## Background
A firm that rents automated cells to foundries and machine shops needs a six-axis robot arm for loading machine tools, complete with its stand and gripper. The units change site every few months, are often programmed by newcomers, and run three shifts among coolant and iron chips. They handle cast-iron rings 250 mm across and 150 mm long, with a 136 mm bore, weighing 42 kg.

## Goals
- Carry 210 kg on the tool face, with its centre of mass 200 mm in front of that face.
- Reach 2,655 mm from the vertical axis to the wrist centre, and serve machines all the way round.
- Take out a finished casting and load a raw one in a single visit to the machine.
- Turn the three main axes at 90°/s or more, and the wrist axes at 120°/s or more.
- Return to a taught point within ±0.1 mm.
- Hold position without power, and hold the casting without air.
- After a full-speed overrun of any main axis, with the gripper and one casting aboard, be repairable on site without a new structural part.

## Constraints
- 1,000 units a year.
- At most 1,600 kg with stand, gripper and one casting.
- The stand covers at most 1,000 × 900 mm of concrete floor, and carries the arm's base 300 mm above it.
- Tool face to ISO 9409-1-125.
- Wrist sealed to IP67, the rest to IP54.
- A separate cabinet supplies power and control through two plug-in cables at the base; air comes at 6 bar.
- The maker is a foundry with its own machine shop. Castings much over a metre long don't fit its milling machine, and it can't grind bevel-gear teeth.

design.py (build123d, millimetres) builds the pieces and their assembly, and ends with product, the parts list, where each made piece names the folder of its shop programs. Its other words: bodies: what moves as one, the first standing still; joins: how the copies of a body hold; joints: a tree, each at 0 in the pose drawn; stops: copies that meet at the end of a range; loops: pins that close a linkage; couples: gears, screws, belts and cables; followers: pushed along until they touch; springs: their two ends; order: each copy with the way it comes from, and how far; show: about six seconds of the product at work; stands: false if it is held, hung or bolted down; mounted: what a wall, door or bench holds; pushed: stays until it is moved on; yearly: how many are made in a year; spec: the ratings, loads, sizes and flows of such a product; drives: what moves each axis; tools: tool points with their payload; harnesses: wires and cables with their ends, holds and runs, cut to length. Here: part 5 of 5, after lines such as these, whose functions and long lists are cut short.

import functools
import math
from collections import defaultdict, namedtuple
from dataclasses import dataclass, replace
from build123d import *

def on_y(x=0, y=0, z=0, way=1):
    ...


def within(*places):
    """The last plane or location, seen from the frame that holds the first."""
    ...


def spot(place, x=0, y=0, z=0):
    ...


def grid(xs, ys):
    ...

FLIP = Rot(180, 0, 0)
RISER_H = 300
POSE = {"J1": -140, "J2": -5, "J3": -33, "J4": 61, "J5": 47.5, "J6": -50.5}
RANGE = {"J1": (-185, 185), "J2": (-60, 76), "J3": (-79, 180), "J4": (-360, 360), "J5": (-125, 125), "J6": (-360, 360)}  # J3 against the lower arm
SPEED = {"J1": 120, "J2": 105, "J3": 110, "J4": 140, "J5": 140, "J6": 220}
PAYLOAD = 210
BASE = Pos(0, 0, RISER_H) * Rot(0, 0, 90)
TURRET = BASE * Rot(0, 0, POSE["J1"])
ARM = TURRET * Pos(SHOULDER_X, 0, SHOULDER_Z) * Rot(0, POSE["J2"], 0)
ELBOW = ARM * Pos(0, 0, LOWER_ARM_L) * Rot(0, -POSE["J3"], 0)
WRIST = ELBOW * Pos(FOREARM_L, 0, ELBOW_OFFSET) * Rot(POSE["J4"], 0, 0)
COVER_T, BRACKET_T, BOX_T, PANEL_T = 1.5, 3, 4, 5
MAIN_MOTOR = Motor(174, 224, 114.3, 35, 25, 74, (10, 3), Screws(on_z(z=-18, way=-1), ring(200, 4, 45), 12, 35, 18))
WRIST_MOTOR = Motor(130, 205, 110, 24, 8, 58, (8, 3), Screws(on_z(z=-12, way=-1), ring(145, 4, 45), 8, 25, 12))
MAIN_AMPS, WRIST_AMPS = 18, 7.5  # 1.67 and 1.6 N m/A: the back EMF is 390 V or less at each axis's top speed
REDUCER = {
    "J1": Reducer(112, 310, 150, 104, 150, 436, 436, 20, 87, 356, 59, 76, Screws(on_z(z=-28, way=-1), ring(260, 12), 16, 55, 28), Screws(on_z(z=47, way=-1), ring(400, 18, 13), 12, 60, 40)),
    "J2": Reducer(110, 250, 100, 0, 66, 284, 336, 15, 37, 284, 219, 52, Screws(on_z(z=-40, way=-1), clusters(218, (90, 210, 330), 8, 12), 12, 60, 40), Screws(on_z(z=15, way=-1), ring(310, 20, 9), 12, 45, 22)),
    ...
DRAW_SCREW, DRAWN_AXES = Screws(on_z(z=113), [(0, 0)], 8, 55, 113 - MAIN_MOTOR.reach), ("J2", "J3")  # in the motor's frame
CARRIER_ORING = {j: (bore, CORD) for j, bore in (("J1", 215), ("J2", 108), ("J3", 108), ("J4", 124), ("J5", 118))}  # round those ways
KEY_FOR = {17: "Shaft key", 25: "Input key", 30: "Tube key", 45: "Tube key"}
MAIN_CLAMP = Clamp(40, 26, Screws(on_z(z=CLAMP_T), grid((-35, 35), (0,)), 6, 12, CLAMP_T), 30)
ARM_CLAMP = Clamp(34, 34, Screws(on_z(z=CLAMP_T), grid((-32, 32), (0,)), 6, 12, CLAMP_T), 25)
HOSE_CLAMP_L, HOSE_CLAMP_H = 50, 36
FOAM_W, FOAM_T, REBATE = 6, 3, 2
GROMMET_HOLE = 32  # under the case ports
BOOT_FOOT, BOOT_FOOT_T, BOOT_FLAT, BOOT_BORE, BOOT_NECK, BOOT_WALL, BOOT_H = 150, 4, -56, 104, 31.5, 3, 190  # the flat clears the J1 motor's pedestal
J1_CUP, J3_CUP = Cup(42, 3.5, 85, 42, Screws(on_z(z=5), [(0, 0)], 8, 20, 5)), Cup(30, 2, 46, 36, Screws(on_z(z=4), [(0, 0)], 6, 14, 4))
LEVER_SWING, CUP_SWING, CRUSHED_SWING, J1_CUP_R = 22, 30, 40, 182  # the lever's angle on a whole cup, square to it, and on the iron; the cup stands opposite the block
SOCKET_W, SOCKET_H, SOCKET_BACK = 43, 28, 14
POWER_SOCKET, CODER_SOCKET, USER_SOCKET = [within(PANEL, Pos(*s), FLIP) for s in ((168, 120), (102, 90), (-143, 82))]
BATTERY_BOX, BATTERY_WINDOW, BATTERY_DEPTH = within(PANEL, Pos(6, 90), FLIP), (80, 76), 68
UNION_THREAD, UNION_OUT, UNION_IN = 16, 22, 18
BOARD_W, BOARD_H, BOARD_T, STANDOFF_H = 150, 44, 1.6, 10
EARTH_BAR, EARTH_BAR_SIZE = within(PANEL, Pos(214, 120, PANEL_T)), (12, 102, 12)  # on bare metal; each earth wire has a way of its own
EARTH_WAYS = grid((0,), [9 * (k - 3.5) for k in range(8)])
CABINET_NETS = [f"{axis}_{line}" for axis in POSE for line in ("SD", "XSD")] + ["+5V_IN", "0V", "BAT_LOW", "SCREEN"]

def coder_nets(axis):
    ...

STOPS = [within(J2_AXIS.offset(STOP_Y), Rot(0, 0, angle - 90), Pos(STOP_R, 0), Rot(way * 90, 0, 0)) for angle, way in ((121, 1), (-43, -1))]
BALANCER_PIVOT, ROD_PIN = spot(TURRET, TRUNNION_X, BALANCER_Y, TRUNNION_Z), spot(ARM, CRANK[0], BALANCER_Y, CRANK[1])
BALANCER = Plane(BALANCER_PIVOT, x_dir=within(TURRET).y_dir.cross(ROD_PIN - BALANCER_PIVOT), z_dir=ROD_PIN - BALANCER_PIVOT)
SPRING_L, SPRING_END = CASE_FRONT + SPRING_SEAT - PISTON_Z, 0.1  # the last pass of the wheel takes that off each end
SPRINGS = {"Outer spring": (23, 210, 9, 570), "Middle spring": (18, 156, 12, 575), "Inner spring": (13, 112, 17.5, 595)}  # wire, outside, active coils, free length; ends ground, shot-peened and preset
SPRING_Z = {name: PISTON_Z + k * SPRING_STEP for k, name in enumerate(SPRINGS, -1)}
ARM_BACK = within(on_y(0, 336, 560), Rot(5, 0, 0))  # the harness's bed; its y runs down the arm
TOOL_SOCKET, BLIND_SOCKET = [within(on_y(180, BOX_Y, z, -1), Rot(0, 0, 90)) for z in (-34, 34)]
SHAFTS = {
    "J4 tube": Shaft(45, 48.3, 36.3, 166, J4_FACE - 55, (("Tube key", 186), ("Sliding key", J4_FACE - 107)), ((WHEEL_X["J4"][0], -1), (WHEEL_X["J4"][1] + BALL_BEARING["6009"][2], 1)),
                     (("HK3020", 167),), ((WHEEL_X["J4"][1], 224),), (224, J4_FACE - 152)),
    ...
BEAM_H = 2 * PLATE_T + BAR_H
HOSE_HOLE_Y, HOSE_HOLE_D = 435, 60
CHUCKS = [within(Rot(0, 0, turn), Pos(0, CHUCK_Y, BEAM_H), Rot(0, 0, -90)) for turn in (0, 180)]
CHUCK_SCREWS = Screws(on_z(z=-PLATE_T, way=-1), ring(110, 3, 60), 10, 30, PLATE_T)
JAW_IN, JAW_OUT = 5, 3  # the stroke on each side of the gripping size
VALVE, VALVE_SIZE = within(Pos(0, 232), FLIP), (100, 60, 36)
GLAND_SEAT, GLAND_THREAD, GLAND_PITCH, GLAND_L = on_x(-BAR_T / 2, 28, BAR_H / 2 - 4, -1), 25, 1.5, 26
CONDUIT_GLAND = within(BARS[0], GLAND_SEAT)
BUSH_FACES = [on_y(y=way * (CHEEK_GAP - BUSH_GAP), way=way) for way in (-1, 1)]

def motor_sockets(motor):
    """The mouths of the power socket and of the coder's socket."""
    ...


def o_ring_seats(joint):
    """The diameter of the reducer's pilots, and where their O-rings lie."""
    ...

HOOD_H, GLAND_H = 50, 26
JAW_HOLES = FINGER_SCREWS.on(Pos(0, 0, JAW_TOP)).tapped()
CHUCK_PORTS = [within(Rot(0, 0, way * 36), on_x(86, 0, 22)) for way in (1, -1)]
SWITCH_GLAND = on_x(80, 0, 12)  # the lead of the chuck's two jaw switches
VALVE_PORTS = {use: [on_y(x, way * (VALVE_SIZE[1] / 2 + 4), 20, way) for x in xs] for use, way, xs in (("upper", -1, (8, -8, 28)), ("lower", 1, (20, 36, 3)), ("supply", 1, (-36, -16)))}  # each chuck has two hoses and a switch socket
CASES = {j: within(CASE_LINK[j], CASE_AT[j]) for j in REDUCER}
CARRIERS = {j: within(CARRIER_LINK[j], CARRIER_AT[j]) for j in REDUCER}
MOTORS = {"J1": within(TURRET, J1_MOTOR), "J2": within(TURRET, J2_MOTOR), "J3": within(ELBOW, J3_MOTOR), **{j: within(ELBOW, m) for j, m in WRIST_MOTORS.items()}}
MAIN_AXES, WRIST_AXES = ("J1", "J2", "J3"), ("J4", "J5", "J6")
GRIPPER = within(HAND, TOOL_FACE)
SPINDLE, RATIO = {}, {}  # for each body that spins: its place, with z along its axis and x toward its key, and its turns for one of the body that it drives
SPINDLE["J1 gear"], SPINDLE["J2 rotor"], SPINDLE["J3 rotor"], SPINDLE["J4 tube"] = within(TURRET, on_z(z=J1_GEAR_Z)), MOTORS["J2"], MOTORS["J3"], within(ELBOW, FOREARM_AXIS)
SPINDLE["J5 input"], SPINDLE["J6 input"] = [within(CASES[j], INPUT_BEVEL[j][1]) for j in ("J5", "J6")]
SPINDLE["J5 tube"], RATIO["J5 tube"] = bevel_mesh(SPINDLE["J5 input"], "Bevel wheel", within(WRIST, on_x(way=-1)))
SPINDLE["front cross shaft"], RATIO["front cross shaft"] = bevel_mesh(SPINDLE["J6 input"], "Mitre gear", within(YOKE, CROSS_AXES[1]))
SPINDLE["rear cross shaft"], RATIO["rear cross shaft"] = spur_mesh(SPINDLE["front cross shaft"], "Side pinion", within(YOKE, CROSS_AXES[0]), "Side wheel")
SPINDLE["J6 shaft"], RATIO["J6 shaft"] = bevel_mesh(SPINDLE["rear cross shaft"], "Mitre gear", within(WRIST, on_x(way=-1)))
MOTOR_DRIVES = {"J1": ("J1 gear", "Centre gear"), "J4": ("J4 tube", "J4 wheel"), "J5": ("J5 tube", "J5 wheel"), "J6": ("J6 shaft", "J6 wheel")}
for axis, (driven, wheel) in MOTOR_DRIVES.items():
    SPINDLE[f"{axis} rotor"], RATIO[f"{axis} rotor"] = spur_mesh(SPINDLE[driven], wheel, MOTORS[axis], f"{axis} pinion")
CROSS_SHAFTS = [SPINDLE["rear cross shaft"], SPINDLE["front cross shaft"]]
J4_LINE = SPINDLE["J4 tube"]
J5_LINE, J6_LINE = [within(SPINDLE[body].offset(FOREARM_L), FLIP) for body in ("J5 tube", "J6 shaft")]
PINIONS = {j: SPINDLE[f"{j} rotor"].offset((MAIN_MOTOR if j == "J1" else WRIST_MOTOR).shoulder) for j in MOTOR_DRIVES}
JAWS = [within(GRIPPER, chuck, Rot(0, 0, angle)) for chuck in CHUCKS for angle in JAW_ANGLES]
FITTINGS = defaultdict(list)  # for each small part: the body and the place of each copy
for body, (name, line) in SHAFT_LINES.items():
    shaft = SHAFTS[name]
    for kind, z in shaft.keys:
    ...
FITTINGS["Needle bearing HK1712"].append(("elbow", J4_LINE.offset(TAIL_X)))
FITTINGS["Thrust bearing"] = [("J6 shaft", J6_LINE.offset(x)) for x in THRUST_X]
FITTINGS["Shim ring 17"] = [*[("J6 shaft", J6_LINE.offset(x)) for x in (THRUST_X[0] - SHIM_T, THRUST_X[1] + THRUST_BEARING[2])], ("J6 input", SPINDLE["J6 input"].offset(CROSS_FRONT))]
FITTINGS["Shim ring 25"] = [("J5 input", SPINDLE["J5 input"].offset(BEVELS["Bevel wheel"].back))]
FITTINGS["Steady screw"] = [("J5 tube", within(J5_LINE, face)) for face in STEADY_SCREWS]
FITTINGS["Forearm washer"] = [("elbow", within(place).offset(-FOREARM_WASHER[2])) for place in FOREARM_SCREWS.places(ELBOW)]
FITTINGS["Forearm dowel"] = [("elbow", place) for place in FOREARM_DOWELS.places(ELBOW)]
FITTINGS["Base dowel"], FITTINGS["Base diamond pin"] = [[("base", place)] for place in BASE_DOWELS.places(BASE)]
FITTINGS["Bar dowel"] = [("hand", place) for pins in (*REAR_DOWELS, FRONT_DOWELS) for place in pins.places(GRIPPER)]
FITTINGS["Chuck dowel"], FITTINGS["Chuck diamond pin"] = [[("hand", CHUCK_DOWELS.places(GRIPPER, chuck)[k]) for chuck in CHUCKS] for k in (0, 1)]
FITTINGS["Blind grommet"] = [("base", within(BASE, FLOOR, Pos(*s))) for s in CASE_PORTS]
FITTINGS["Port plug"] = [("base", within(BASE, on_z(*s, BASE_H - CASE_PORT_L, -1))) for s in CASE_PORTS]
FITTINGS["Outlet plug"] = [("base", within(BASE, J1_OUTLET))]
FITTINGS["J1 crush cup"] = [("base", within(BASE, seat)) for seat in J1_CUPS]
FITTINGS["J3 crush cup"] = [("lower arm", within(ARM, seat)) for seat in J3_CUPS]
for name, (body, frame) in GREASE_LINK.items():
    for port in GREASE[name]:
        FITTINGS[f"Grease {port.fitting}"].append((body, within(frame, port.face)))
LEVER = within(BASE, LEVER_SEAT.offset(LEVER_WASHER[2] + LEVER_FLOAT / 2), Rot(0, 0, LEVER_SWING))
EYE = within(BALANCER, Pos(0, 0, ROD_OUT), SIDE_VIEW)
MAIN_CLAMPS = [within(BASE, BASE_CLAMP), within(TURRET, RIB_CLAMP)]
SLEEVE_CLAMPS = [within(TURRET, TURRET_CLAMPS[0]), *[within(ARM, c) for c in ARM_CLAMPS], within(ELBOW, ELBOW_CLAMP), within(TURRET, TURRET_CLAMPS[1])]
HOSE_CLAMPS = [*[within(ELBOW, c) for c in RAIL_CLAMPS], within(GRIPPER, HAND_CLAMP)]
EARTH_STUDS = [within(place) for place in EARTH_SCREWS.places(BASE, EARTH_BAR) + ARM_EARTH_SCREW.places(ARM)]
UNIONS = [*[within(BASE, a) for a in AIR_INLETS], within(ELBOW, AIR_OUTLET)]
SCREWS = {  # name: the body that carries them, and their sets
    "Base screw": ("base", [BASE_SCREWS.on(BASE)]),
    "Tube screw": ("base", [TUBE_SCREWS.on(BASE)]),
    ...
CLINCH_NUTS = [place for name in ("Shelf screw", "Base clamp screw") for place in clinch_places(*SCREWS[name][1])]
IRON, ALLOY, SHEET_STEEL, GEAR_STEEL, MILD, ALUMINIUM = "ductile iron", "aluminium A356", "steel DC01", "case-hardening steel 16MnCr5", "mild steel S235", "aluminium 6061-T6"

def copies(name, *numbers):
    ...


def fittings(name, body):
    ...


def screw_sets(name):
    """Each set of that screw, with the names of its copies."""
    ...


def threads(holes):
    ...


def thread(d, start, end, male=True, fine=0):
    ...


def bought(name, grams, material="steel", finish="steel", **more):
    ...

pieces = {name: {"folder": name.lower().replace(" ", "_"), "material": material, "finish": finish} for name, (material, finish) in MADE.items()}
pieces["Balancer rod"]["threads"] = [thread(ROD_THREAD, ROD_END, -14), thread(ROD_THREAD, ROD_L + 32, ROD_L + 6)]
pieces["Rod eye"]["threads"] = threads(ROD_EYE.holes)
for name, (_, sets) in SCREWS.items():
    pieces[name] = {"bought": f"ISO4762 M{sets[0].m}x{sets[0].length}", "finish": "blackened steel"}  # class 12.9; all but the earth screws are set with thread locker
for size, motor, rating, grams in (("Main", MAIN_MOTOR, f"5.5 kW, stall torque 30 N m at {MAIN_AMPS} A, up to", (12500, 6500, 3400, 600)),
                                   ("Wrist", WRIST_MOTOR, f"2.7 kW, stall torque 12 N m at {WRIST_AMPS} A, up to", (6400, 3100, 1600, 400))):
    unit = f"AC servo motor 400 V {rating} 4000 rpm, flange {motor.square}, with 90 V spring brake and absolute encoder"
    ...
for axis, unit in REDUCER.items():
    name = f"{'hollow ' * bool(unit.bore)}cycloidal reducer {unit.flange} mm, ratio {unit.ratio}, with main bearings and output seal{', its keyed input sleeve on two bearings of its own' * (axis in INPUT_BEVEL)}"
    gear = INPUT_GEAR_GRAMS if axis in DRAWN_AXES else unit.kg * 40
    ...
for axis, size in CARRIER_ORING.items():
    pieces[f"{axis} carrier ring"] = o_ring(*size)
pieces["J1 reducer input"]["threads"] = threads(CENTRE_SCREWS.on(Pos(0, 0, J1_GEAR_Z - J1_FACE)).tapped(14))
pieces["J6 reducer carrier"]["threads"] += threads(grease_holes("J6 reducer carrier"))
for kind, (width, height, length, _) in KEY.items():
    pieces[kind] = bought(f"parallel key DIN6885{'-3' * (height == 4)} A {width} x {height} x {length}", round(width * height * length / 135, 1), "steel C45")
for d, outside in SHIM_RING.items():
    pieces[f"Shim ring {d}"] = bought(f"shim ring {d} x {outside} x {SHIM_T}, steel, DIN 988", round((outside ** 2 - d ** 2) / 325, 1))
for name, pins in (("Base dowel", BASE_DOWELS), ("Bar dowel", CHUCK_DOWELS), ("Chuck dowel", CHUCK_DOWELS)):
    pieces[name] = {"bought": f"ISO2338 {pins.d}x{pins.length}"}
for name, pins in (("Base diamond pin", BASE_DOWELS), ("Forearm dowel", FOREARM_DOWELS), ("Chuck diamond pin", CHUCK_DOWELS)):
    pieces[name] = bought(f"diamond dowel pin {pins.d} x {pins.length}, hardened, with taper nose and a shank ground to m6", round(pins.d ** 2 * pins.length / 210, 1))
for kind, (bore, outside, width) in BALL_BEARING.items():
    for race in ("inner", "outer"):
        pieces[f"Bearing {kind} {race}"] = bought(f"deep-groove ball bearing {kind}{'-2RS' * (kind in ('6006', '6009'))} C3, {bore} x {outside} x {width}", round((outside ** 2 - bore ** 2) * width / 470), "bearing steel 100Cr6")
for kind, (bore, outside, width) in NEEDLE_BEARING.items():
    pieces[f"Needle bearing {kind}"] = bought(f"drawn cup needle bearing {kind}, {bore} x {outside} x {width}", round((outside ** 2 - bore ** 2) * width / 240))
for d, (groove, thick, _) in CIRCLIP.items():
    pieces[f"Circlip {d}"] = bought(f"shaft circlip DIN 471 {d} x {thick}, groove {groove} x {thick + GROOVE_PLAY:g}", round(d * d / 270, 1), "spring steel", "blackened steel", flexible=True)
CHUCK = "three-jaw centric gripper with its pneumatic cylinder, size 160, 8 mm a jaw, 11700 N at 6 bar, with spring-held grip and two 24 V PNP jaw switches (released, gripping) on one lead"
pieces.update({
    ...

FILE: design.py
    **{name: bought(f"self-adhesive sealing strip, closed-cell NBR sponge, {FOAM_W} wide and {FOAM_T} thick, cut to length and butted", 5, "foam", "black rubber") for name in ("Floor gasket", "Panel gasket")},
    "Blind grommet": bought(f"blind grommet for a {GROMMET_HOLE} mm hole in {BRACKET_T} mm sheet", 6, "rubber NBR", "black rubber"),
    "Earth bar": bought(f"earth terminal bar, {len(EARTH_WAYS)} screw-clamp ways for 1.5 to 10 mm2, 63 A", 110, "brass C360", "brass"),
    "Standoff": bought("hexagon standoff M3 x 10, male and female", 2, "brass C360", "brass", threads=[thread(3, 0, -7, False), thread(3, -STANDOFF_H, -STANDOFF_H - PANEL_T)]),
    "Battery box": bought("panel battery box with flange gasket and four alkaline D cells, 6 V", 680, "ABS", "black plastic"),
    "Power connector": bought("modular heavy-duty connector 16 B, 9 crimp contacts 40 A 830 V, 21 contacts 10 A 830 V and a leading PE for 10 mm2, gasketed bulkhead housing with top-entry hood", 480, "aluminium A380", "grey paint"),
    "Coder connector": bought("heavy-duty connector 10 B, 42 crimp contacts and PE, gasketed bulkhead housing with top-entry hood", 360, "aluminium A380", "grey paint"),
    "Tool connector": bought("heavy-duty connector 10 B, 10 contacts, gasketed bulkhead housing with top-entry hood", 350, "aluminium A380", "light grey paint"),
    "User socket": bought("flush panel connector, 10 crimp contacts, gasketed oval flange with flat push-on cap", 110, "PA6-GF30", "#8a8872 plastic"),
    "Elbow socket": bought("heavy-duty connector 10 B, 10 contacts, gasketed bulkhead housing with cap", 230, "aluminium A380", "grey paint"),
    "Air union": bought("push-in bulkhead union M16 for 8 mm hose, with sealing ring", 40, "brass C360", "nickel", threads=[thread(UNION_THREAD, 0, -UNION_IN, fine=1)]),
    "Union nut": bought("panel nut M16 x 1", 5, "brass C360", "nickel", threads=[thread(UNION_THREAD, 0, 5, False, fine=1)]),
    "Hose clamp": bought("pipe clamp DIN 3015-1, group 3, 22 mm, two halves", 20, "PP", "black plastic"),
    "Conduit gland": bought(f"straight conduit fitting M{GLAND_THREAD} x {GLAND_PITCH}, for 22 mm corrugated conduit", 16, "PA6", "black plastic", threads=[thread(GLAND_THREAD, 0, -11, fine=GLAND_PITCH)]),
    "Valve block": bought("valve block with two 5/2 solenoid valves 24 V 2 W, spring return to grip, with cable gland and two M8 switch sockets", 450, ALUMINIUM, "grey paint"),
    "Chuck body": bought(CHUCK, 5000, "aluminium 7075-T6", "#3c403c anodised aluminium", threads=threads(CHUCK_SCREWS.tapped())),
    "Chuck jaw": bought(CHUCK, 450, threads=threads(JAW_HOLES)),
    "Workpiece": bought("cast ring with a foot, the workpiece", 42000, "cast iron", "#4a423c paint", prop=True),
})

bodies = {
    "base": ["Base-1"],
    "stop lever": ["Stop lever-1"],
    "turret": ["Turret-1", "J1 cover-1", "J2 cover-1", "Stop block-1", "J1 seal-1", "Main clamp-2", "Clamp liner-2", "Arm clamp-1", "Arm clamp-5", "Arm liner-1", "Arm liner-5", "J1 boot-1", "Boot ring-1",
               "Bearing 6824 outer-1", "J1 reducer case-1", "J2 reducer case-1", "J1 seal ring-1", "J2 seal ring-1", *[c for name in ("Stop pad", "Trunnion pin", "Main motor stator", "Main motor brake", "Main motor encoder", "Motor seal ring") for c in copies(name, 1, 2)]],
    "lower arm": ["Lower arm-1", "J2 reducer carrier-1", "J3 reducer carrier-1", "Arm pin-1", "Harness plate-1", "Arm clamp-2", "Arm clamp-3", "Arm liner-2", "Arm liner-3", "J2 carrier ring-1", "J3 carrier ring-1",
                  "Earth washer-3"],
    "elbow": ["Elbow housing-1", "Elbow cover-1", "Socket box-1", "Forearm-1", "Hose rail-1", "Arm clamp-4", "Arm liner-4", "Elbow socket-1", "Tool connector-1", "Air union-3", "Union nut-3",
              "J3 reducer case-1", "J4 reducer case-1", "J3 seal ring-1", "J4 seal ring-1", "Bearing 6009 outer-1", "Bearing retainer-1", "Main motor stator-3", "Main motor brake-3", "Main motor encoder-3",
              *[c for name in ("Wrist motor stator", "Wrist motor brake", "Wrist motor encoder", "Hose clamp") for c in copies(name, 1, 2, 3)],
              *copies("Motor seal ring", 3, 4, 5, 6), "Forearm seal ring-1", "J4 seal-1"],
    "wrist": ["Wrist housing-1", "Wrist adapter-1", "Adapter seal ring-1", "Wrist buffer-1", "Neck cartridge-1", "Neck shim-1", "J5 seal-1", "J4 reducer carrier-1", "J5 reducer carrier-1", "J4 carrier ring-1", "J5 carrier ring-1",
              "Bearing 6812 outer-1", *copies("Bearing 6006 outer", 1, 2)],
    "yoke": ["Wrist yoke-1", "Side cover-1", "J5 cap-1", "J5 reducer case-1", "J6 reducer case-1", *copies("J5 seal ring", 1, 2), "J6 seal ring-1", "Cartridge seal ring-1", "Side gasket-1", "Bearing 6812 inner-1",
             *copies("Cross cartridge", 1, 2), *copies("Cross shim", 1, 2), *copies("Bearing 6003 outer", 1, 2, 3, 4)],
    "hand": ["Tool flange-1", "J6 reducer carrier-1", "Centring ring-1", "Dowel-1", "Gripper rear plate-1", "Gripper front plate-1", "Valve block-1", "Workpiece-1",
             *copies("Gripper bar", 1, 2), *copies("Chuck body", 1, 2), "Hose clamp-4", "Conduit gland-1"],  # the workpiece is held by the friction of jaws 4 to 6
    "balancer": ["Balancer case-1", "Balancer head-1", "Balancer cover-1", "Guide tube-1", "Spring guide-1", "Guide set screw-1", *[f"{name}-1" for name in SPRINGS], *copies("Rod bush", 1, 2), *copies("Trunnion bush", 1, 2)],
    "balancer rod": ["Balancer rod-1", "Spring plate-1", "Rod nut-1", "Rod eye-1", "Eye bush-1", "Eye set screw-1"],
    "J1 gear": ["Centre gear-1", "J1 reducer input-1", "Bearing 6824 inner-1"],
    "J1 rotor": ["Main motor rotor-1", "J1 pinion-1", "Large end washer-1"],
    "J2 rotor": ["Main motor rotor-2", "J2 reducer input-1"],
    "J3 rotor": ["Main motor rotor-3", "J3 reducer input-1"],
    **{f"{j} rotor": [f"Wrist motor rotor-{n}", f"{j} pinion-1", f"End washer-{n}"] for n, j in enumerate(WRIST_AXES, 1)},
    "J4 tube": ["J4 tube-1", "J4 wheel-1", "J4 reducer input-1", "Bearing 6009 inner-1"],
    "J5 tube": ["J5 tube-1", "J5 wheel-1", "Bevel pinion-1", "Steady bush-1", *copies("Bearing 6006 inner", 1, 2)],
    "J5 input": ["J5 reducer input-1", "J5 input shaft-1", "Bevel wheel-1"],
    "J6 shaft": ["J6 shaft-1", "J6 wheel-1", "Mitre gear-1"],
    "rear cross shaft": ["Cross shaft-1", "Mitre gear-2", "Side wheel-1", *copies("Bearing 6003 inner", 1, 2)],
    "front cross shaft": ["Cross shaft-2", "Mitre gear-3", "Side pinion-1", *copies("Bearing 6003 inner", 3, 4)],
    "J6 input": ["J6 reducer input-1", "J6 input shaft-1", "Mitre gear-4"],
    **{f"jaw {n}": [f"Chuck jaw-{n}", f"Finger-{n}", *names] for n, (_, names) in enumerate(screw_sets("Finger screw"), 1)},
}
for name, places in FITTINGS.items():
    for n, (body, _) in enumerate(places, 1):
        bodies[body].append(f"{name}-{n}")
for name, (body, _) in SCREWS.items():
    if body:
        bodies[body] += [c for _, names in screw_sets(name) for c in names]

joins = [
    *[[f"Riser leg-{n}", f"Riser {end}-1", "weld"] for n in range(1, 5) for end in ("foot", "top")],  # MAG fillets
    ["Stop pad-1", "Turret-1", "glue"], ["Stop pad-2", "Turret-1", "glue"], ["Wrist buffer-1", "Wrist housing-1", "glue"],
    ["Floor gasket-1", "Base-1", "glue"], ["Panel gasket-1", "Base-1", "glue"], *[[grommet, "Floor plate-1", "snap"] for grommet in copies("Blind grommet", 1, 2)],
    *[[nut, "Harness shelf-1", "press"] for nut in copies("Clinch nut", 1, 2, 3, 4)],
    *[[a, b, "press"] for a, b in (
        ("J1 seal-1", "Turret-1"), ("J4 seal-1", "Forearm-1"), ("J5 seal-1", "Wrist housing-1"), ("Dowel-1", "Tool flange-1"), ("Eye bush-1", "Rod eye-1"),
        ("Rod bush-1", "Guide tube-1"), ("Rod bush-2", "Guide tube-1"), ("Tube liner-1", "Cable tube-1"),
        ("Trunnion bush-1", "Balancer case-1"), ("Trunnion bush-2", "Balancer case-1"),
        ("Bearing 6812 outer-1", "Wrist housing-1"))],  # the 6812 is J5's floating bearing: its inner ring slides on the cartridge
    *[[copy, seat, "press"] for name, body, seat in (
        ("Needle bearing HK3020", "J4 tube", "J4 tube-1"), ("Needle bearing HK1712", "J5 tube", "J5 tube-1"), ("Needle bearing HK1712", "elbow", "Elbow housing-1"),
        ("Base dowel", "base", "Riser top-1"), ("Base diamond pin", "base", "Riser top-1"), ("Forearm dowel", "elbow", "Elbow housing-1"),
        ("Chuck dowel", "hand", "Gripper front plate-1"), ("Chuck diamond pin", "hand", "Gripper front plate-1")) for copy in fittings(name, body)],
    *[[pin, f"Gripper bar-{1 + (k > 1)}", "press"] for k, pin in enumerate(fittings("Bar dowel", "hand"))],
    *[[gear, shaft, "glue"] for shaft, *gears in (  # retaining compound, which alone carries three times the peak torque
        ("J4 tube-1", "J4 wheel-1"), ("J5 tube-1", "J5 wheel-1", "Bevel pinion-1"), ("J6 shaft-1", "J6 wheel-1", "Mitre gear-1"), ("Cross shaft-1", "Mitre gear-2", "Side wheel-1"),
        ("Cross shaft-2", "Mitre gear-3", "Side pinion-1"), ("J5 input shaft-1", "Bevel wheel-1", "J5 reducer input-1"), ("J6 input shaft-1", "Mitre gear-4", "J6 reducer input-1")) for gear in gears],
    *[[f"Bearing {kind} inner-{n}", shaft, "press"] for kind, n, shaft in (
        ("6824", 1, "Centre gear-1"), ("6009", 1, "J4 tube-1"), *[("6006", n, "J5 tube-1") for n in (1, 2)], *[("6003", n, f"Cross shaft-{(n + 1) // 2}") for n in (1, 2, 3, 4)])],
]

LINKS = ["base", "turret", "lower arm", "elbow", "wrist", "yoke", "hand"]
AXES = {"J1": CARRIERS["J1"], "J2": within(CARRIERS["J2"], FLIP), "J3": CARRIERS["J3"], "J4": within(CARRIERS["J4"], FLIP), "J5": within(CARRIERS["J5"], FLIP), "J6": within(CARRIERS["J6"], FLIP)}
SPINS_ON = {"turret": ["J1 gear", "J1 rotor", "J2 rotor"], "elbow": ["J3 rotor", "J4 rotor", "J5 rotor", "J6 rotor", "J4 tube", "J5 tube", "J6 shaft"],
            "wrist": ["J5 input"], "yoke": ["rear cross shaft", "front cross shaft", "J6 input"]}


def hinge(name, on, moves, place, **more):
    return {"name": name, "type": "hinge", "on": on, "moves": moves, "at": place.origin, "axis": place.z_dir, **more}


joints = [
    *[hinge(j, on, moves, AXES[j], range=[end - POSE[j] for end in RANGE[j]]) for j, on, moves in zip(AXES, LINKS, LINKS[1:])],  # the bare robot's; with this gripper the controller holds J5 within 100 degrees
    *[hinge(body, on, body, SPINDLE[body]) for on, spinning in SPINS_ON.items() for body in spinning],
    hinge("balancer swing", "turret", "balancer", within(BALANCER, on_y()), range=[-22, 22]),
    hinge("stop swing", "base", "stop lever", LEVER, range=[-2 * LEVER_SWING, 0]),
    {"name": "balancer stroke", "type": "slide", "on": "balancer", "moves": "balancer rod", "at": BALANCER.origin, "axis": BALANCER.z_dir, "range": [-2, 201]},
    *[{"name": f"jaw {n}", "type": "slide", "on": "hand", "moves": f"jaw {n}", "at": spot(jaw, 70, 0, 60), "axis": jaw.x_dir, "range": [-JAW_IN, JAW_OUT * (n < 4)]}
      for n, jaw in enumerate(JAWS, 1)],  # jaws 4 to 6 have the same stroke, but the workpiece stops them
]

couples = [  # the J5 tube also turns with J4, and the J6 shaft and cross shafts with the axes before them; the controller allows for it
    *[{"follows": body, "drive": j, "ratio": REDUCER[j].ratio, "between": [f"{j} reducer input-1", f"{j} reducer {output}-1"], "unit": True}
      for j, body, output in (("J1", "J1 gear", "case"), ("J2", "J2 rotor", "carrier"), ("J3", "J3 rotor", "case"), ("J4", "J4 tube", "carrier"), ("J5", "J5 input", "case"), ("J6", "J6 input", "carrier"))],
    *[{"follows": body, "drive": driven, "ratio": RATIO[body], "between": between} for body, driven, *between in (
        ("J5 tube", "J5 input", "Bevel pinion-1", "Bevel wheel-1"), ("front cross shaft", "J6 input", "Mitre gear-3", "Mitre gear-4"),
        ("rear cross shaft", "front cross shaft", "Side wheel-1", "Side pinion-1"), ("J6 shaft", "rear cross shaft", "Mitre gear-1", "Mitre gear-2"),
        *[(f"{j} rotor", driven, f"{j} pinion-1", f"{wheel}-1") for j, (driven, wheel) in MOTOR_DRIVES.items()])],
]

# Overall ratios: J1 189, J2 219, J3 211, J4 164, J5 167, J6 108. Rated torque is the motor's through the gearing at 70 to 80 percent; the peak is what the reducer bears.
TORQUE = {"J1": (4250, 7800), "J2": (5250, 11500), "J3": (5050, 9300), "J4": (1500, 3000), "J5": (1450, 2900), "J6": (870, 1500)}
STATOR = {j: f"{size} motor {{}}-{n}" for size, axes in (("Main", MAIN_AXES), ("Wrist", WRIST_AXES)) for n, j in enumerate(axes, 1)}
drives = [
    *[{"joint": j, "by": [STATOR[j].format("stator"), STATOR[j].format("rotor")], "rated": TORQUE[j][0], "peak": TORQUE[j][1], "speed": SPEED[j], "brake": True,
       **{"J5": {"with": "J4"}, "J6": {"with": "J5"}}.get(j, {})} for j in AXES],  # J6's motor turns with J4 as well
    *[{"joint": f"jaw {n}", "by": [f"Chuck body-{(n + 2) // 3}", f"Chuck jaw-{n}"], "rated": 3900, "peak": 3900, "speed": 16} for n in range(1, 7)],  # one piston and wedge move each chuck's three jaws together
]


def put(names, way=None, travel=60):
    """A step of the order; the copies come from the way given, or from the side that a plane faces."""
    names = [names] if isinstance(names, str) else names
    return {"put": names} if way is None else {"put": names, "from": way.z_dir if isinstance(way, Plane) else way, "travel": travel}


def fasten(*names, singly=False, travel=2):
    return [put(step, s.plane, s.length + travel) for name in names for s, c in screw_sets(name) for step in (c if singly else [c])]


def group(name, *steps):
    return {"group": name, "steps": list(steps)}

def clinch(*numbers):
    return [put(f"Clinch nut-{n}", CLINCH_NUTS[n - 1], 10) for n in numbers]


def bearing(kind, n=1):
    return [f"Bearing {kind} inner-{n}", f"Bearing {kind} outer-{n}"]


def reducer(j, *steps):
    rings = [put(f"{j} seal ring-{n}", CASES[j].z_dir * math.copysign(1, z - REDUCER[j].flange_to), 160) for n, z in enumerate(o_ring_seats(j)[1], 1)]
    rings += [put(f"{j} carrier ring-1", -CASES[j].z_dir)] * (j in CARRIER_ORING)
    return group(f"{j} reducer", put([f"{j} reducer {part}-1" for part in ["case", "carrier"] + ["input"] * (j not in DRAWN_AXES)]), *rings, *steps)


def servo(j):
    n, place = list(AXES).index(j) + 1, MOTORS[j]
    pinion = [put(f"{j} pinion-1", place, 80), put(bodies[f"{j} rotor"][2], place), *fasten(f"{j} pinion screw")] if j in PINIONS else [put(f"{j} reducer input-1", place), *fasten(f"{j} draw screw")]
    return [group(f"{j} motor", put([STATOR[j].format(part) for part in ("stator", "rotor", "brake", "encoder")]), put(f"Motor seal ring-{n}", place, 90), *pinion), put(f"@{j} motor", -place.z_dir, 125),
            fasten("Turret motor screw", "J3 motor screw", "Wrist motor screw")[n - 1]]


def cross_shaft(n, body):
    line = SPINDLE[body]
    return [group(body, put(f"Cross cartridge-{n}"), put(bearing("6003", 2 * n - 1), -line.z_dir), put(bearing("6003", 2 * n), line), put(f"Cross shaft-{n}", line, 130),
                  put(fittings("Shaft key", body), line.x_dir), put(f"Mitre gear-{n + 1}", -line.z_dir), put(fittings("Circlip 17", body)[0], -line.z_dir)),
            put(f"Cross shim-{n}", line), put(f"@{body}", line, 130)]


def bevel_reducer(j, gear):
    """The reducer, with its bevel gear's shaft slid in as far as the shim, and bonded once the shim is picked."""
    body, line, d = f"{j} input", SPINDLE[f"{j} input"], SHAFTS[f"{j} input shaft"].d
    return [group(body, put(f"{body} shaft-1"), put(fittings(f"Shim ring {d}", body), -line.z_dir), put(fittings(KEY_FOR[d], body), line.x_dir), put(gear, -line.z_dir), put(fittings(f"Circlip {d}", body), -line.z_dir)),
            reducer(j, put(f"@{body}", -line.z_dir, 80))]


def set_in(name, *numbers, travel=25):
    """Fittings, each along its own axis."""
    return [put(f"{name}-{n}", place, travel) for n, (_, place) in enumerate(FITTINGS[name], 1) if n in numbers or not numbers]


UP, DOWN, FORWARD, BACK = Vector(0, 0, 1), Vector(0, 0, -1), J4_LINE.z_dir, -J4_LINE.z_dir
LEFT, RIGHT = within(TURRET).y_dir, -within(TURRET).y_dir
PANEL_IN, PANEL_OUT, SIDE_OUT = within(BASE).x_dir, -within(BASE).x_dir, CROSS_SHAFTS[0].z_dir
order = [
    put("Riser foot-1"), put(copies("Riser leg", 1, 2, 3, 4), UP), put("Riser top-1", UP), *set_in("Base dowel"), *set_in("Base diamond pin"),
    reducer("J1", put("Centre gear-1", UP), *fasten("Centre gear screw"), put(bearing("6824"), UP)),
    group("base", put("Base-1"), *set_in("Port plug"), *set_in("Outlet plug"), put("Floor gasket-1", DOWN), put("Panel gasket-1", PANEL_OUT), *set_in("J1 crush cup"), *fasten("J1 cup screw", travel=J1_CUP.length),
          put("Lever washer-1", LEVER), put("Stop lever-1", LEVER), put("Lever pivot-1", LEVER, 100)),
    group("cable tube", put("Cable tube-1"), put("Tube liner-1", UP, 240)), group("floor", put("Floor plate-1"), *set_in("Blind grommet")),
    group("swing unit", put("Turret-1"), put("J1 seal-1", DOWN, 120), put("@J1 reducer", DOWN, 120), *fasten("J1 case screw"), put("Stop block-1", DOWN), *fasten("Stop block screw"),
          put("@base", DOWN), *fasten("J1 carrier screw"), put("Tube seal ring-1", DOWN, 200), put("@cable tube", DOWN, 425), *fasten("Tube screw"), put("@floor", DOWN), *fasten("Floor screw")),  # built in a turnover stand
    put("@swing unit", UP), *fasten("Base screw", singly=True, travel=40),
    *[put(f"Stop pad-{n}", within(TURRET, stop), 20) for n, stop in enumerate(STOPS, 1)],
    group("boot", put("J1 boot-1"), put("Boot ring-1", UP, BOOT_H)), {"put": ["@boot"], "path": [UP * 15, RIGHT * 160]}, *fasten("Boot screw", singly=True),  # slit at its flat, it opens for the harness and is bonded shut
    *servo("J1"), reducer("J2"), put("@J2 reducer", LEFT, 170), *fasten("J2 case screw"), *servo("J2"),  # each motor's brake holds its axis before the next link hangs on it
    put("Lower arm-1", LEFT, 100), *fasten("J2 carrier screw"), *set_in("J3 crush cup"), *fasten("J3 cup screw", travel=J3_CUP.length),
    put("Earth washer-3", EARTH_STUDS[2]), *fasten("Arm earth screw"),  # it comes out again for the harness's lug
    group("guide tube", put("Guide tube-1"), put("Rod bush-1", BALANCER), put("Rod bush-2", -BALANCER.z_dir)),
    group("balancer head", put("Balancer head-1"), put("@guide tube", BALANCER, 300), *fasten("Guide tube screw"), put("Spring guide-1", -BALANCER.z_dir, 280), put("Guide set screw-1", BALANCER.x_dir, 25)),
    group("rod eye", put("Rod eye-1"), put("Eye bush-1", EYE)),
    group("balancer", put("Balancer rod-1"), put("Spring plate-1", -BALANCER.z_dir), put("Rod nut-1", -BALANCER.z_dir),
          put([f"{name}-1" for name in SPRINGS], BALANCER, 680), put("@balancer head", BALANCER, 360), put("@rod eye", BALANCER), put("Eye set screw-1", EYE, 12),  # a press holds the springs while the eye is screwed on
          put("Balancer case-1", -BALANCER.z_dir, 600), *fasten("Balancer head screw"),
          *[put(f"Trunnion bush-{n}", within(BALANCER, face)) for n, face in enumerate(BUSH_FACES, 1)]),
    put("@balancer", -BALANCER.z_dir, 500), put("Trunnion pin-1", RIGHT), put("Trunnion pin-2", LEFT), *fasten("Trunnion screw"),
    put("Arm pin-1", LEFT, 125), *fasten("Arm pin screw"),  # a jack screw in the cover's place pushes the eye into line
    put("Balancer cover-1", -BALANCER.z_dir), *fasten("Balancer cover screw"),
    reducer("J3"), group("elbow", put("Elbow housing-1"), put(fittings("Needle bearing HK1712", "elbow"), FORWARD, 110), *set_in("Forearm dowel"), put("@J3 reducer", LEFT, 160), *fasten("J3 case screw")),
    put("@elbow", RIGHT, 100), *fasten("J3 carrier screw"), *servo("J3"),
    group("J6 shaft", put("J6 shaft-1"), put("Shaft key-2", J6_LINE.x_dir), put("Circlip 17-2", FORWARD), put("Mitre gear-1", BACK, 1180), put("Shim ring 17-2", BACK, 1160), put("Thrust bearing-2", BACK, 1160)),
    group("wrist shafts", put("J5 tube-1"), put("Steady bush-1", BACK, 580), *set_in("Steady screw"), put("Needle bearing HK1712-1", BACK), put("Needle bearing HK1712-2", FORWARD, 80), put("Needle bearing HK1712-3", FORWARD),
          put("Circlip 30-3", FORWARD, 240), put(bearing("6006", 1), FORWARD, 240),
          put("Neck cartridge-1", FORWARD, 240), put(bearing("6006", 2), FORWARD), put("Tube key-3", J5_LINE.x_dir), put("Bevel pinion-1", FORWARD), put("Circlip 30-4", FORWARD), put("@J6 shaft", FORWARD, 1160)),
    *bevel_reducer("J5", "Bevel wheel-1"), *bevel_reducer("J6", "Mitre gear-4"),
    reducer("J4"), group("forearm tube", put("Forearm-1"), put("Forearm seal ring-1", BACK), put("J4 seal-1", FORWARD, 100), put("@J4 reducer", FORWARD, 100), *fasten("J4 case screw"),
                         put("Wrist adapter-1", FORWARD), *fasten("J4 carrier screw"), put("Adapter seal ring-1", FORWARD)),
    group("J4 tube", put("J4 tube-1"), put("Needle bearing HK3020-1", BACK), put("Circlip 45-2", BACK), put(bearing("6009"), BACK), put(["Tube key-1", "Sliding key-1"], J4_LINE.x_dir)),
    group("forearm", put("Wrist housing-1"), put("Wrist buffer-1", within(WRIST)), put(bearing("6812"), SIDE_OUT), put("J5 seal-1", SIDE_OUT), put("Neck shim-1", BACK), put("@wrist shafts", BACK, 260), *fasten("Neck screw"),
          put("@forearm tube", BACK, 960), *fasten("Wrist screw", singly=True),
          put("Wrist yoke-1", GRIPPER, 260), put("Cartridge seal ring-1", SIDE_OUT), *cross_shaft(1, "rear cross shaft"), *cross_shaft(2, "front cross shaft"), *fasten("Cartridge screw"),
          put("Side wheel-1", SIDE_OUT), put("Side pinion-1", SIDE_OUT), put(copies("Circlip 17", 4, 6), SIDE_OUT), put("Side gasket-1", SIDE_OUT), put("Side cover-1", SIDE_OUT), *fasten("Side cover screw"),
          put("@J5 reducer", CASES["J5"], 110), *fasten("J5 carrier screw", singly=True),  # swinging the yoke lets a long bit past the side gear case to each
          put("J5 cap-1", CASES["J5"]), *fasten("J5 case screw"), put("@J6 reducer", GRIPPER), *fasten("J6 case screw"), put("Tool flange-1", GRIPPER), *fasten("J6 carrier screw"),
          put("@J4 tube", BACK, 900), put("Bearing retainer-1", BACK, 110), *fasten("Retainer screw"), put("J4 wheel-1", BACK, 110), put("Circlip 45-1", BACK, 80),
          put("Circlip 30-2", BACK, 80), put("Tube key-2", J5_LINE.x_dir), put("J5 wheel-1", BACK, 80), put("Circlip 30-1", BACK),
          put("Thrust bearing-1", BACK), put("Shim ring 17-1", BACK), put("Shaft key-1", J6_LINE.x_dir), put("J6 wheel-1", BACK), put("Circlip 17-1", BACK)),
    put("@forearm", FORWARD, 120), *set_in("Forearm washer", travel=10), *fasten("Forearm screw", singly=True),
    *[step for j in WRIST_AXES for step in servo(j)], *set_in("Grease nipple", travel=12), *set_in("Grease plug", travel=12),
    put("Socket box-1", -within(ELBOW).z_dir, 20), *fasten("Socket box screw"), put(["Tool connector-1", "Elbow socket-1"], RIGHT), *fasten("Elbow socket screw", singly=True),
    put("Air union-3", UNIONS[2], 25), put("Union nut-3", -UNIONS[2].z_dir, 20),
    group("shelf", put("Harness shelf-1"), *clinch(1, 2, 3, 4)),
    group("connector plate", put("Connector plate-1"), put(["Battery box-1", "Power connector-1", "Coder connector-1", "User socket-1", *copies("Air union", 1, 2)], PANEL_OUT, 80), *fasten("Base socket screw"),
          put([*copies("Union nut", 1, 2), *copies("Standoff", 1, 2, 3, 4), "Earth bar-1"], PANEL_IN), put(copies("Earth washer", 1, 2), PANEL_IN), put("@shelf", PANEL_IN), put("Coder board-1", PANEL_IN),
          *fasten("Earth screw", "Board screw", "Shelf screw"), put("Clamp liner-1", UP), put("Main clamp-1", UP), *fasten("Base clamp screw")),
    put("@connector plate", PANEL_OUT, 220), *fasten("Panel screw"),
    put("Clamp liner-2", MAIN_CLAMPS[1], 20), put("Main clamp-2", MAIN_CLAMPS[1], 45),
    *[put(f"Arm {name}-{n}", clamp) for n, clamp in enumerate(SLEEVE_CLAMPS, 1) for name in ("liner", "clamp")], put("Harness plate-1", SLEEVE_CLAMPS[1]),
    *fasten("Turret clamp screw", singly=True, travel=50), *fasten("Arm clamp screw", "Elbow clamp screw"),
    put("J1 cover-1", RIGHT, 300), *fasten("J1 cover screw"), put("J2 cover-1", RIGHT, 280), *fasten("J2 cover screw"), put("Elbow cover-1", RIGHT, 420), *fasten("Elbow cover screw"),
    put(["Centring ring-1", "Dowel-1"], GRIPPER),
    group("gripper back", put("Gripper rear plate-1"), put("Valve block-1", -GRIPPER.z_dir), put("Hose clamp-4", GRIPPER), *fasten("Valve screw", "Hand clamp screw")),
    put("@gripper back", GRIPPER), *fasten("Tool screw"),
    *[step for n, pins in ((1, (1, 2)), (2, (3, 4, 5, 6))) for step in (group(f"bar {n}", put(f"Gripper bar-{n}"), *set_in("Bar dowel", *pins)), put(f"@bar {n}", GRIPPER))],
    group("gripper front", put("Gripper front plate-1"), *set_in("Chuck dowel"), *set_in("Chuck diamond pin"), *[put([f"Chuck body-{n}", *copies("Chuck jaw", 3 * n - 2, 3 * n - 1, 3 * n)], GRIPPER) for n in (1, 2)], *fasten("Chuck screw"),
          put(copies("Finger", *range(1, 7)), GRIPPER), *fasten("Finger screw")),
    put("@gripper front", GRIPPER), *fasten("Beam screw"), put("Conduit gland-1", within(GRIPPER, CONDUIT_GLAND), 15),
    put("Hose rail-1", within(ELBOW)), put(copies("Hose clamp", 1, 2, 3), within(ELBOW)), *fasten("Rail screw"),
    put("Workpiece-1", GRIPPER),
]

# ---------------------------------------------------------------- wiring
# The cabinet holds the six servo amplifiers, the brake supply and the stop chain, whose contactors cut motors and brakes. Its rails and where they go:
#   400 V three-phase, 18 A (45 A peak) to each of J1 to J3 and 7.5 A (18 A peak) to each of J4 to J6: Power connector-1, then U, V and W to each motor's plug;
#     an axis's contacts and wires bear stall current without end, and the motors give that torque at top speed for the seconds of a move;
#     over a cycle the main motors' 5.5 kW is 11 A, and the bundle bears 14 A a core with all six axes loaded
#   protective earth: that connector's PE terminal, 6 mm2 to the earth bar on the plate, then a wire to each motor's plug and one to the lower arm
#   90 V, 0.4 A to each spring brake: the same connector, then a pair of wires to the same plug
#   5 V, 1 A and an RS-485 pair for each encoder: Coder connector-1, the coder board and its 1.5 A fuse, then a screened cable to each encoder
#   6 V from the battery box to the encoders' turn counters: the coder board and its 0.5 A fuse, then the same cables
#   24 V, 0.1 A from two outputs to the gripper's valves: Coder connector-1, Tool connector-1, then the tool line; User socket-1 runs to Elbow socket-1 for the user's signals
#   24 V, 0.05 A to the jaw switches, and their four signals back to the inputs that interlock the machine: a second cable on the same way, then a lead to each chuck
#   air at 6 bar: Air union-1, Air union-3, the tool line, the valve block, then two hoses to each chuck
POWER_CORES = {"U": "brown", "V": "black", "W": "grey", "PE": "green-yellow", "BK+": "red", "BK-": "blue"}
SIGNAL_COLOURS = ["red", "black", "orange", "white", "blue", "clear", "brown", "green", "yellow", "grey", "pink", "violet"]
VALVE_NETS, USER_NETS = ["VALVE1", "VALVE2", "VALVE_0V", "TOOL_PE"], ["USER1", "USER2", "USER3", "USER4"]
SWITCH_NETS = ["TOOL_24V", "RELEASED1", "GRIPPING1", "RELEASED2", "GRIPPING2"]
SLEEVE, CONDUIT = "grey sleeve", "conduit 16"
ON_THE_BENCH = {"after": "Board screw-1"}  # plugged before the connector plate goes onto the base
FEED_HOSE, LINE_HOSE, CHUCK_HOSE = {"kind": "blue PU hose 8x5", "d": 8}, {"kind": "black PU hose 8x5", "d": 8}, {"kind": "blue PU hose 6x4", "d": 6}


def terminal(copy, by, place, **more):
    return {"on": copy, "by": by, "at": place.origin, "out": place.z_dir, "row": place.z_dir.cross(more["exit"]) if "exit" in more else place.x_dir, **more}


def insert(copy, place, columns, rows, pitch=4.6, **rating):
    """The crimp contacts at the back of a bulkhead connector."""
    back = within(place.offset(-SOCKET_BACK), FLIP)
    pins = grid([pitch * (k - (columns - 1) / 2) for k in range(columns)], [pitch * (k - (rows - 1) / 2) for k in range(rows)])
    return terminal(copy, "lead", back, pins={str(n): spot(back, *p) for n, p in enumerate(pins, 1)}, **rating)


def motor_wires(axis):
    """The phases, from contacts of their size; the earth, from the bar; and the brake's pair."""
    k = list(AXES).index(axis)
    module, size, amps = ("heavy", 4, MAIN_AMPS) if axis in MAIN_AXES else ("light", 1.5, WRIST_AMPS)
    starts = [*[f"{module}.{3 * (k % 3) + n}" for n in (1, 2, 3)], f"earth.{k + 2}", *[f"light.{9 + 2 * k + n}" for n in (1, 2)]]
    return [["PE" if core == "PE" else f"{axis}_{core}", start, f"{axis} power.{n}", *((f"0.5 mm2 {colour} flex", 0.4) if n > 4 else (f"{size} mm2 {colour} flex 600 V", amps * (core != "PE")))]
            for n, (start, (core, colour)) in enumerate(zip(starts, POWER_CORES.items()), 1)]


def held(copy, place, height):
    return {"by": copy, "at": spot(place, z=height), "along": place.y_dir}


def breakout(frame, point, way):
    return {"at": spot(frame, *point), "along": (spot(frame, *way) - spot(frame)).normalized()}


def led(frame, *points):
    return [spot(frame, *p) for p in points]


def covered(cover, *via):
    return {"via": list(via), "cover": cover}


def cable(kind, start, end, nets, first=1):
    return {"kind": kind, "from": start, "to": end, "cores": [[net, str(n), str(n), colour, 0.15] for n, (net, colour) in enumerate(zip(nets, SIGNAL_COLOURS), first)]}


def tool_cables(start, end):
    return [cable("4x0.25 robot cable", start, end, VALVE_NETS), cable("5x0.14 robot cable", start, end, SWITCH_NETS, len(VALVE_NETS) + 1)]


def switch_ends(n, side):
    return {"inputs": terminal("Valve block-1", "M8 4", PORTS[side][2], keyed="each lead reaches its own socket only", after="Rail screw-1"),
            "switches": terminal(f"Chuck body-{n}", "mould", within(GRIPPER, CHUCKS[n - 1], SWITCH_GLAND), after="Rail screw-1")}


def switch_lead(n):
    return cable("4x0.14 sensor cable", "inputs", "switches", ["TOOL_24V", f"RELEASED{n}", "VALVE_0V", f"GRIPPING{n}"])


def motor_plugs(axis, *exits):
    """The power plug and the encoder's plug; angled ones have the way, in their link's frame, in which the cable leaves."""
    motor, size = (MAIN_MOTOR, "M23 6") if axis in MAIN_AXES else (WRIST_MOTOR, "M17 6")
    link = TURRET if axis in ("J1", "J2") else ELBOW
    return {f"{axis} {use}": terminal(STATOR[axis].format(part), plug, within(MOTORS[axis], socket), keyed="each branch reaches its own motor only", **({"exit": spot(link, *way) - spot(link)} if way else {}))
            for use, part, plug, socket, way in zip(("power", "coder"), ("stator", "encoder"), (size, "M12 6"), motor_sockets(motor), exits)}


UNIONS_OUT, UNIONS_IN = [u.offset(UNION_OUT) for u in UNIONS], [within(u.offset(-UNION_IN), FLIP) for u in UNIONS]
EARTH_FACE = within(BASE, EARTH_BAR.offset(EARTH_BAR_SIZE[2]))
PORTS = {use: [within(GRIPPER, VALVE, p) for p in ports] for use, ports in VALVE_PORTS.items()}
harnesses = [
    {"name": "Connector plate", **ON_THE_BENCH,
     "ends": {"cabinet": insert("Coder connector-1", within(BASE, CODER_SOCKET), 4, 4), "inlet": {"board": "Coder board-1", "ref": "J1"}},
     "runs": [covered("twisted", "cabinet", 145, *led(BASE, (-385, 98, 100), (-378, 80, 155)), "inlet")],
     "wires": [[net, f"cabinet.{n}", f"inlet.{n}", f"AWG22 {SIGNAL_COLOURS[(n - 1) % 12]}", 1 if net in ("+5V_IN", "0V") else 0.02] for n, net in enumerate(CABINET_NETS, 1)]},
    {"name": "Battery", **ON_THE_BENCH,
     "ends": {"cells": terminal("Battery box-1", "lead", within(BASE, BATTERY_BOX, Pos(-25, -20, -BATTERY_DEPTH), FLIP), pitch=4), "backup": {"board": "Coder board-1", "ref": "J8"}},
     "runs": [covered("twisted", "cells", 145, *led(BASE, (-355, -40, 118), (-372, -62, 165)), "backup")],
     "wires": [["CELLS", "cells.1", "backup.1", "AWG22 red", 0.01], ["0V", "cells.2", "backup.2", "AWG22 black", 0.01]]},
    {"name": "Mechanical unit", "after": "Panel screw-1",  # crimped and clamped to the connector plate on the bench, and drawn up through J1 as that goes in
     "ends": {**{name: insert("Power connector-1", within(BASE, POWER_SOCKET, Pos(0, y)), *layout, amps=amps, mm2=mm2)
                 for name, y, layout, amps, mm2 in (("heavy", 24, (3, 3, 8), 40, 6), ("light", -10, (3, 7), 10, 2.5), ("PE", -36, (1, 1), 63, 10))},
              "earth": terminal("Earth bar-1", "ferrule", EARTH_FACE, pins={str(n): spot(EARTH_FACE, *way) for n, way in enumerate(EARTH_WAYS, 1)}, amps=63, mm2=10, **ON_THE_BENCH),
              "arm earth": terminal("Arm earth screw-1", "ring M5", within(EARTH_STUDS[2], on_y()), row=EARTH_STUDS[2].z_dir),
              "tool in": insert("Coder connector-1", within(BASE, CODER_SOCKET, Pos(0, 20)), 3, 3), "tool out": insert("Tool connector-1", within(ELBOW, TOOL_SOCKET), 2, 5),
              "user in": insert("User socket-1", within(BASE, USER_SOCKET), 2, 2), "user out": insert("Elbow socket-1", within(ELBOW, BLIND_SOCKET), 2, 2),
              "air in": terminal("Air union-1", "fitting", UNIONS_IN[0], **ON_THE_BENCH), "air out": terminal("Air union-3", "fitting", UNIONS_IN[2]),
              **{f"{j} hub": {"board": "Coder board-1", "ref": f"J{n}", "keyed": "sleeves marked with the axis", **ON_THE_BENCH} for n, j in enumerate(AXES, 2)},
              **motor_plugs("J1", (0, 1, 0), (0, 1, 0)), **motor_plugs("J2", (-1, 0, 0), (-1, 0, 0)), **motor_plugs("J3", (1, 0, 0), (1, 0, 0)),
              **motor_plugs("J4", None, None), **motor_plugs("J5", (1, 0, 0), (0, 0, -1)), **motor_plugs("J6", (1, 0, 0), (0, 0, 1))},
     "holds": {**{name: held(f"Clamp liner-{n}", MAIN_CLAMPS[n - 1], MAIN_CLAMP.opening / 2) for n, name in enumerate(("shelf", "rib"), 1)},
               **{name: held(f"Arm liner-{n}", SLEEVE_CLAMPS[n - 1], ARM_CLAMP.opening / 2) for n, name in enumerate(("wing", "arm low", "arm high", "horn", "table"), 1)},
               "fork": breakout(BASE, (-366, 128, 112), (0.3, -1, -0.25)), "hub": breakout(BASE, (-345, -5, 152), (1, -0.5, -0.3)),
               "box": breakout(ELBOW, (215, -40, 45), (-0.5, -1, -0.3)), "wrist": breakout(ELBOW, (62, -168, 112), (-0.2, 0, 1))},
     "runs": [covered("ties", "fork", 315, *led(BASE, (-348, 60, 88), (-362, -20, 72), (-325, -76, 69)), "shelf"),
              ["heavy", 85, "fork"], ["light", 85, "fork"], ["PE", 100, "fork"], ["earth", 115, "fork"],
              ["tool in", 295, *led(BASE, (-364, 75, 66), (-340, 11, 60), (-316, -53, 64)), "shelf"], ["user in", 195, "shelf"], ["air in", 220, "shelf"],
              *[[f"{j} hub", length, "hub"] for j, length in zip(AXES, (80, 75, 75, 85, 95, 115))],
              covered("ties", "hub", 245, *led(BASE, (-305, -45, 135), (-345, -82, 105), (-305, -82, 72)), "shelf"),
              covered(SLEEVE, "shelf", 870, *led(BASE, (-130, -62, 50), (-30, -16, 70), (0, 0, 160), (0, 0, 400)), "rib"),  # the cores lie loose in it, clamped with J1 at zero: 340 degrees a metre each way, where the stiffest bears 400
              covered("braid", "rib", 395, *led(TURRET, (-35, -2, 712), (-78, -4, 670), (-100, -12, 590), (-130, -35, 562)), "J1 power"),
              ["rib", 360, *led(TURRET, (-42, 8, 722), (-95, 6, 690), (-112, -20, 635)), "J1 coder"],
              covered("braid", "rib", 615, *led(TURRET, (35, -8, 712), (72, -14, 660), (72, -28, 560), (105, -48, 498), (160, -115, 512), (220, -192, 538)), "J2 power"),
              ["rib", 695, *led(TURRET, (32, -2, 716), (62, -8, 680), (66, -44, 580), (105, -62, 485), (150, -130, 515), (215, -250, 555)), "J2 coder"],
              covered(SLEEVE, "rib", 660, *led(TURRET, (60, 4, 738), (122, 2, 670), (98, 0, 580), (62, 48, 526), (30, 120, 480), (28, 180, 418)), "table", 148, "wing",
                      830, *led(TURRET, (280, 372, 415), (400, 390, 580), (355, 388, 800)), "arm low",  # loops round J2
                      470, *led(within(ARM, ARM_BACK), (0, 172, 14), (0, 95, -16), (0, -95, -16), (0, -182, 14)), "arm high",
                      660, *led(ARM, (15, 350, 950), (120, 375, 1090), (265, 310, 1085)), "horn",  # loops round J3
                      235, *led(ELBOW, (250, 65, 100)), "box"),
              ["arm low", 110, "arm earth"],
              ["box", 160, "tool out"], ["box", 130, "user out"], ["box", 195, *led(ELBOW, (172, -118, 8)), "air out"],
              covered("braid", "box", 320, *led(ELBOW, (150, -95, -15), (105, -102, -105)), "J3 power"),
              ["box", 320, *led(ELBOW, (140, -110, -5), (98, -145, -70)), "J3 coder"],
              covered("braid", "horn", 510, *led(ELBOW, (246, 75, 95), (190, 6, 62), (92, -16, 64), (48, 10, 106)), "J4 power"),
              ["horn", 550, *led(ELBOW, (246, 85, 95), (190, 20, 70), (88, 4, 74), (30, 30, 110), (-60, 50, 125)), "J4 coder"],
              covered("braid", "box", 250, *led(ELBOW, (150, -118, 35), (95, -152, 55)), "wrist"),
              covered("braid", "wrist", 240, *led(ELBOW, (52, -168, 250)), "J5 power"),
              ["wrist", 275, *led(ELBOW, (25, -185, 205), (-55, -165, 228)), "J5 coder"],
              covered("braid", "wrist", 105, "J6 power"),
              ["wrist", 275, *led(ELBOW, (25, -150, 200), (-55, -146, 225)), "J6 coder"]],
     "wires": [["PE", "PE.1", "earth.1", "6 mm2 green-yellow flex 600 V"], *[wire for j in AXES for wire in motor_wires(j)], ["PE", "earth.8", "arm earth.1", "4 mm2 green-yellow flex 600 V"]],
     "cables": [*[cable("6x0.14 screened robot cable, twisted pairs", f"{j} hub", f"{j} coder", coder_nets(j)) for j in AXES],
                *tool_cables("tool in", "tool out"), cable("4x0.25 robot cable", "user in", "user out", USER_NETS), {**LINE_HOSE, "from": "air in", "to": "air out"}]},
    {"name": "Tool line", "after": "Rail screw-1",
     "ends": {"hood": terminal("Tool connector-1", "mould", within(ELBOW, TOOL_SOCKET).offset(SOCKET_H + HOOD_H + GLAND_H)), "union": terminal("Air union-3", "fitting", UNIONS_OUT[2]),
              "valves": terminal("Valve block-1", "screw", PORTS["supply"][0], pitch=1),  # threaded into the beam bare, then through the block's own gland to its terminals
              "feed": terminal("Valve block-1", "fitting", PORTS["supply"][1])},
     "holds": {"mouth": breakout(ELBOW, (355, -240, -92), (1, 0.3, 0.3)), **{f"clamp {n}": held(f"Hose clamp-{n}", HOSE_CLAMPS[n - 1], HOSE_CLAMP_H / 2) for n in (1, 2, 3)},
               "gland": held("Conduit gland-1", within(GRIPPER, CONDUIT_GLAND, on_y(z=GLAND_L - 11)), 0)},
     "runs": [["hood", 240, *led(ELBOW, (225, -310, -55), (290, -275, -95)), "mouth"], ["union", 275, *led(ELBOW, (205, -185, -160), (290, -245, -118)), "mouth"],
              covered(CONDUIT, "mouth", 665, *led(ELBOW, (445, -200, -26), (445, -170, 67), (365, -135, 195), (312, -60, 305)), "clamp 1", 170, "clamp 2", 170, "clamp 3", 1940,
                      *led(ELBOW, (805, -40, 315), (815, -135, 245), (810, -250, 90), (910, -310, -15), (1015, -260, 75), (1090, -190, 205), (1250, -195, 222)),
                      *led(GRIPPER, (-115, -55, -42), (-35, -108, -30), (32, -160, -28), (-10, -216, -24), (-105, -195, -16), (-178, -130, 5), (-208, -50, 25), (-178, 16, 38)),
                      "gland"),  # a free turn behind the beam pays out for J4 and J6
              ["gland", 250, *led(GRIPPER, (-52, 50, 42), (-38, 125, 32), (-36, 163, 0)), "valves"], ["gland", 265, *led(GRIPPER, (-42, 45, 42), (-18, 122, 34), (-16, 163, 2)), "feed"]],
     "cables": [*tool_cables("hood", "valves"), {**LINE_HOSE, "from": "union", "to": "feed"}]},
    {"name": "Lower chuck", "after": "Tool screw-1",
     "ends": {f"{use} {n}": terminal(copy, "fitting", place, after="Rail screw-1") for n in (0, 1)
              for use, copy, place in (("valve", "Valve block-1", PORTS["lower"][n]), ("port", "Chuck body-2", within(GRIPPER, CHUCKS[1], CHUCK_PORTS[n])))} | switch_ends(2, "lower"),
     "holds": {"mouth": breakout(GRIPPER, (34, 108, BEAM_H / 2), (0.5, -1, 0)), "clamp": held("Hose clamp-4", HOSE_CLAMPS[3], HOSE_CLAMP_H / 2), "hole": breakout(GRIPPER, (0, 50 - HOSE_HOLE_Y, BEAM_H / 2), (0, -1, 0))},
     "runs": [*[run for n, way in enumerate((-1, 1)) for run in ([f"valve {n}", 122, spot(GRIPPER, 28 + 8 * way, 163, 8), "mouth"],
                                                                 ["hole", 215, *led(GRIPPER, (way * 12, -432, 80), (way * 28, -440, 118), (way * 64, -465, 122)), f"port {n}"])],
              covered(CONDUIT, "mouth", 228, *led(GRIPPER, (62, 10, 42)), "clamp", 285, "hole"),
              ["inputs", 124, *led(GRIPPER, (8, 152, 0), (18, 150, 30)), "mouth"], ["hole", 150, *led(GRIPPER, (0, -440, 70), (0, -465, 102)), "switches"]],
     "cables": [*[{**CHUCK_HOSE, "from": f"valve {n}", "to": f"port {n}"} for n in (0, 1)], switch_lead(2)]},
    {"name": "Upper chuck switches", "after": "Rail screw-1", "ends": switch_ends(1, "upper"),
     "runs": [["inputs", 325, *led(GRIPPER, (26, 400, -30), (4, 450, 0), (0, 452, 75), (0, 472, 102)), "switches"]], "cables": [switch_lead(1)]},
    *[{"name": f"Upper chuck {use}", "after": "Rail screw-1",
       "ends": {"valve": terminal("Valve block-1", "fitting", PORTS["upper"][n]), "port": terminal("Chuck body-1", "fitting", within(GRIPPER, CHUCKS[0], CHUCK_PORTS[n]))},
       "runs": [["valve", 410, *led(GRIPPER, (way * 8, 395, -22), (way * 8, HOSE_HOLE_Y, 40), (way * 22, 432, 112), (way * 64, 465, 122)), "port"]],
       "cables": [{**CHUCK_HOSE, "from": "valve", "to": "port"}]} for n, (use, way) in enumerate((("open", 1), ("shut", -1)))],
    {"name": "Air supply",
     "ends": {"inlet": terminal("Air union-1", "fitting", UNIONS_OUT[0]), "mains": {"by": "open", "at": spot(BASE, -560, -60, 4 - RISER_H), "out": PANEL_IN}},
     "runs": [["inlet", 555, *led(BASE, (-505, -138, 120), (-500, -125, -80), (-495, -75, -230)), "mains"]], "cables": [{**FEED_HOSE, "from": "inlet", "to": "mains"}]},
]

product = {
    "name": "Six-axis machine-tending robot, 210 kg",
    "yearly": 1000,
    "pieces": pieces, "bodies": bodies, "joins": joins, "joints": joints, "couples": couples, "drives": drives, "order": order, "harnesses": harnesses,
    "loops": [{"between": ["balancer rod", "lower arm"], "at": ROD_PIN, "axis": LEFT}],
    "springs": [{"copy": f"{name}-1", "from": ["balancer", spot(BALANCER, z=z + SPRING_L)], "to": ["balancer rod", spot(BALANCER, z=z)]} for name, z in SPRING_Z.items()],
    "stops": [{"joint": "stop swing", "at": end, "between": ["Stop lever-1", f"J1 crush cup-{n}"]} for n, end in enumerate((0, -2 * LEVER_SWING), 1)],
    "followers": [{"joint": "stop swing", "between": ["Stop lever-1", "Stop block-1"], "pushed": True}],
    "tools": [{"on": "Tool flange-1", "at": GRIPPER.origin, "payload_kg": PAYLOAD}],
    "stands": False, "mounted": ["Riser foot-1"],
    "show": [
        {"move": {"J2": -12, "J3": 22, "J5": -12}, "seconds": 1},
        {"move": {"J1": 110, "J2": 10, "J3": 30, "J4": -61, "J5": -40, "J6": 50}, "seconds": 1.6},
        {"move": {"J2": 38, "J3": 52, "J5": -33, "J6": 230}, "seconds": 1.3},
        {"move": {f"jaw {n}": -JAW_IN for n in (1, 2, 3)}, "seconds": 0.5},
        {"move": {f"jaw {n}": 0 for n in (1, 2, 3)}, "seconds": 0.5},
        {"move": {j: 0 for j in AXES}, "seconds": 1.8},
    ],
    "spec": {"grams": 1_410_000},
}
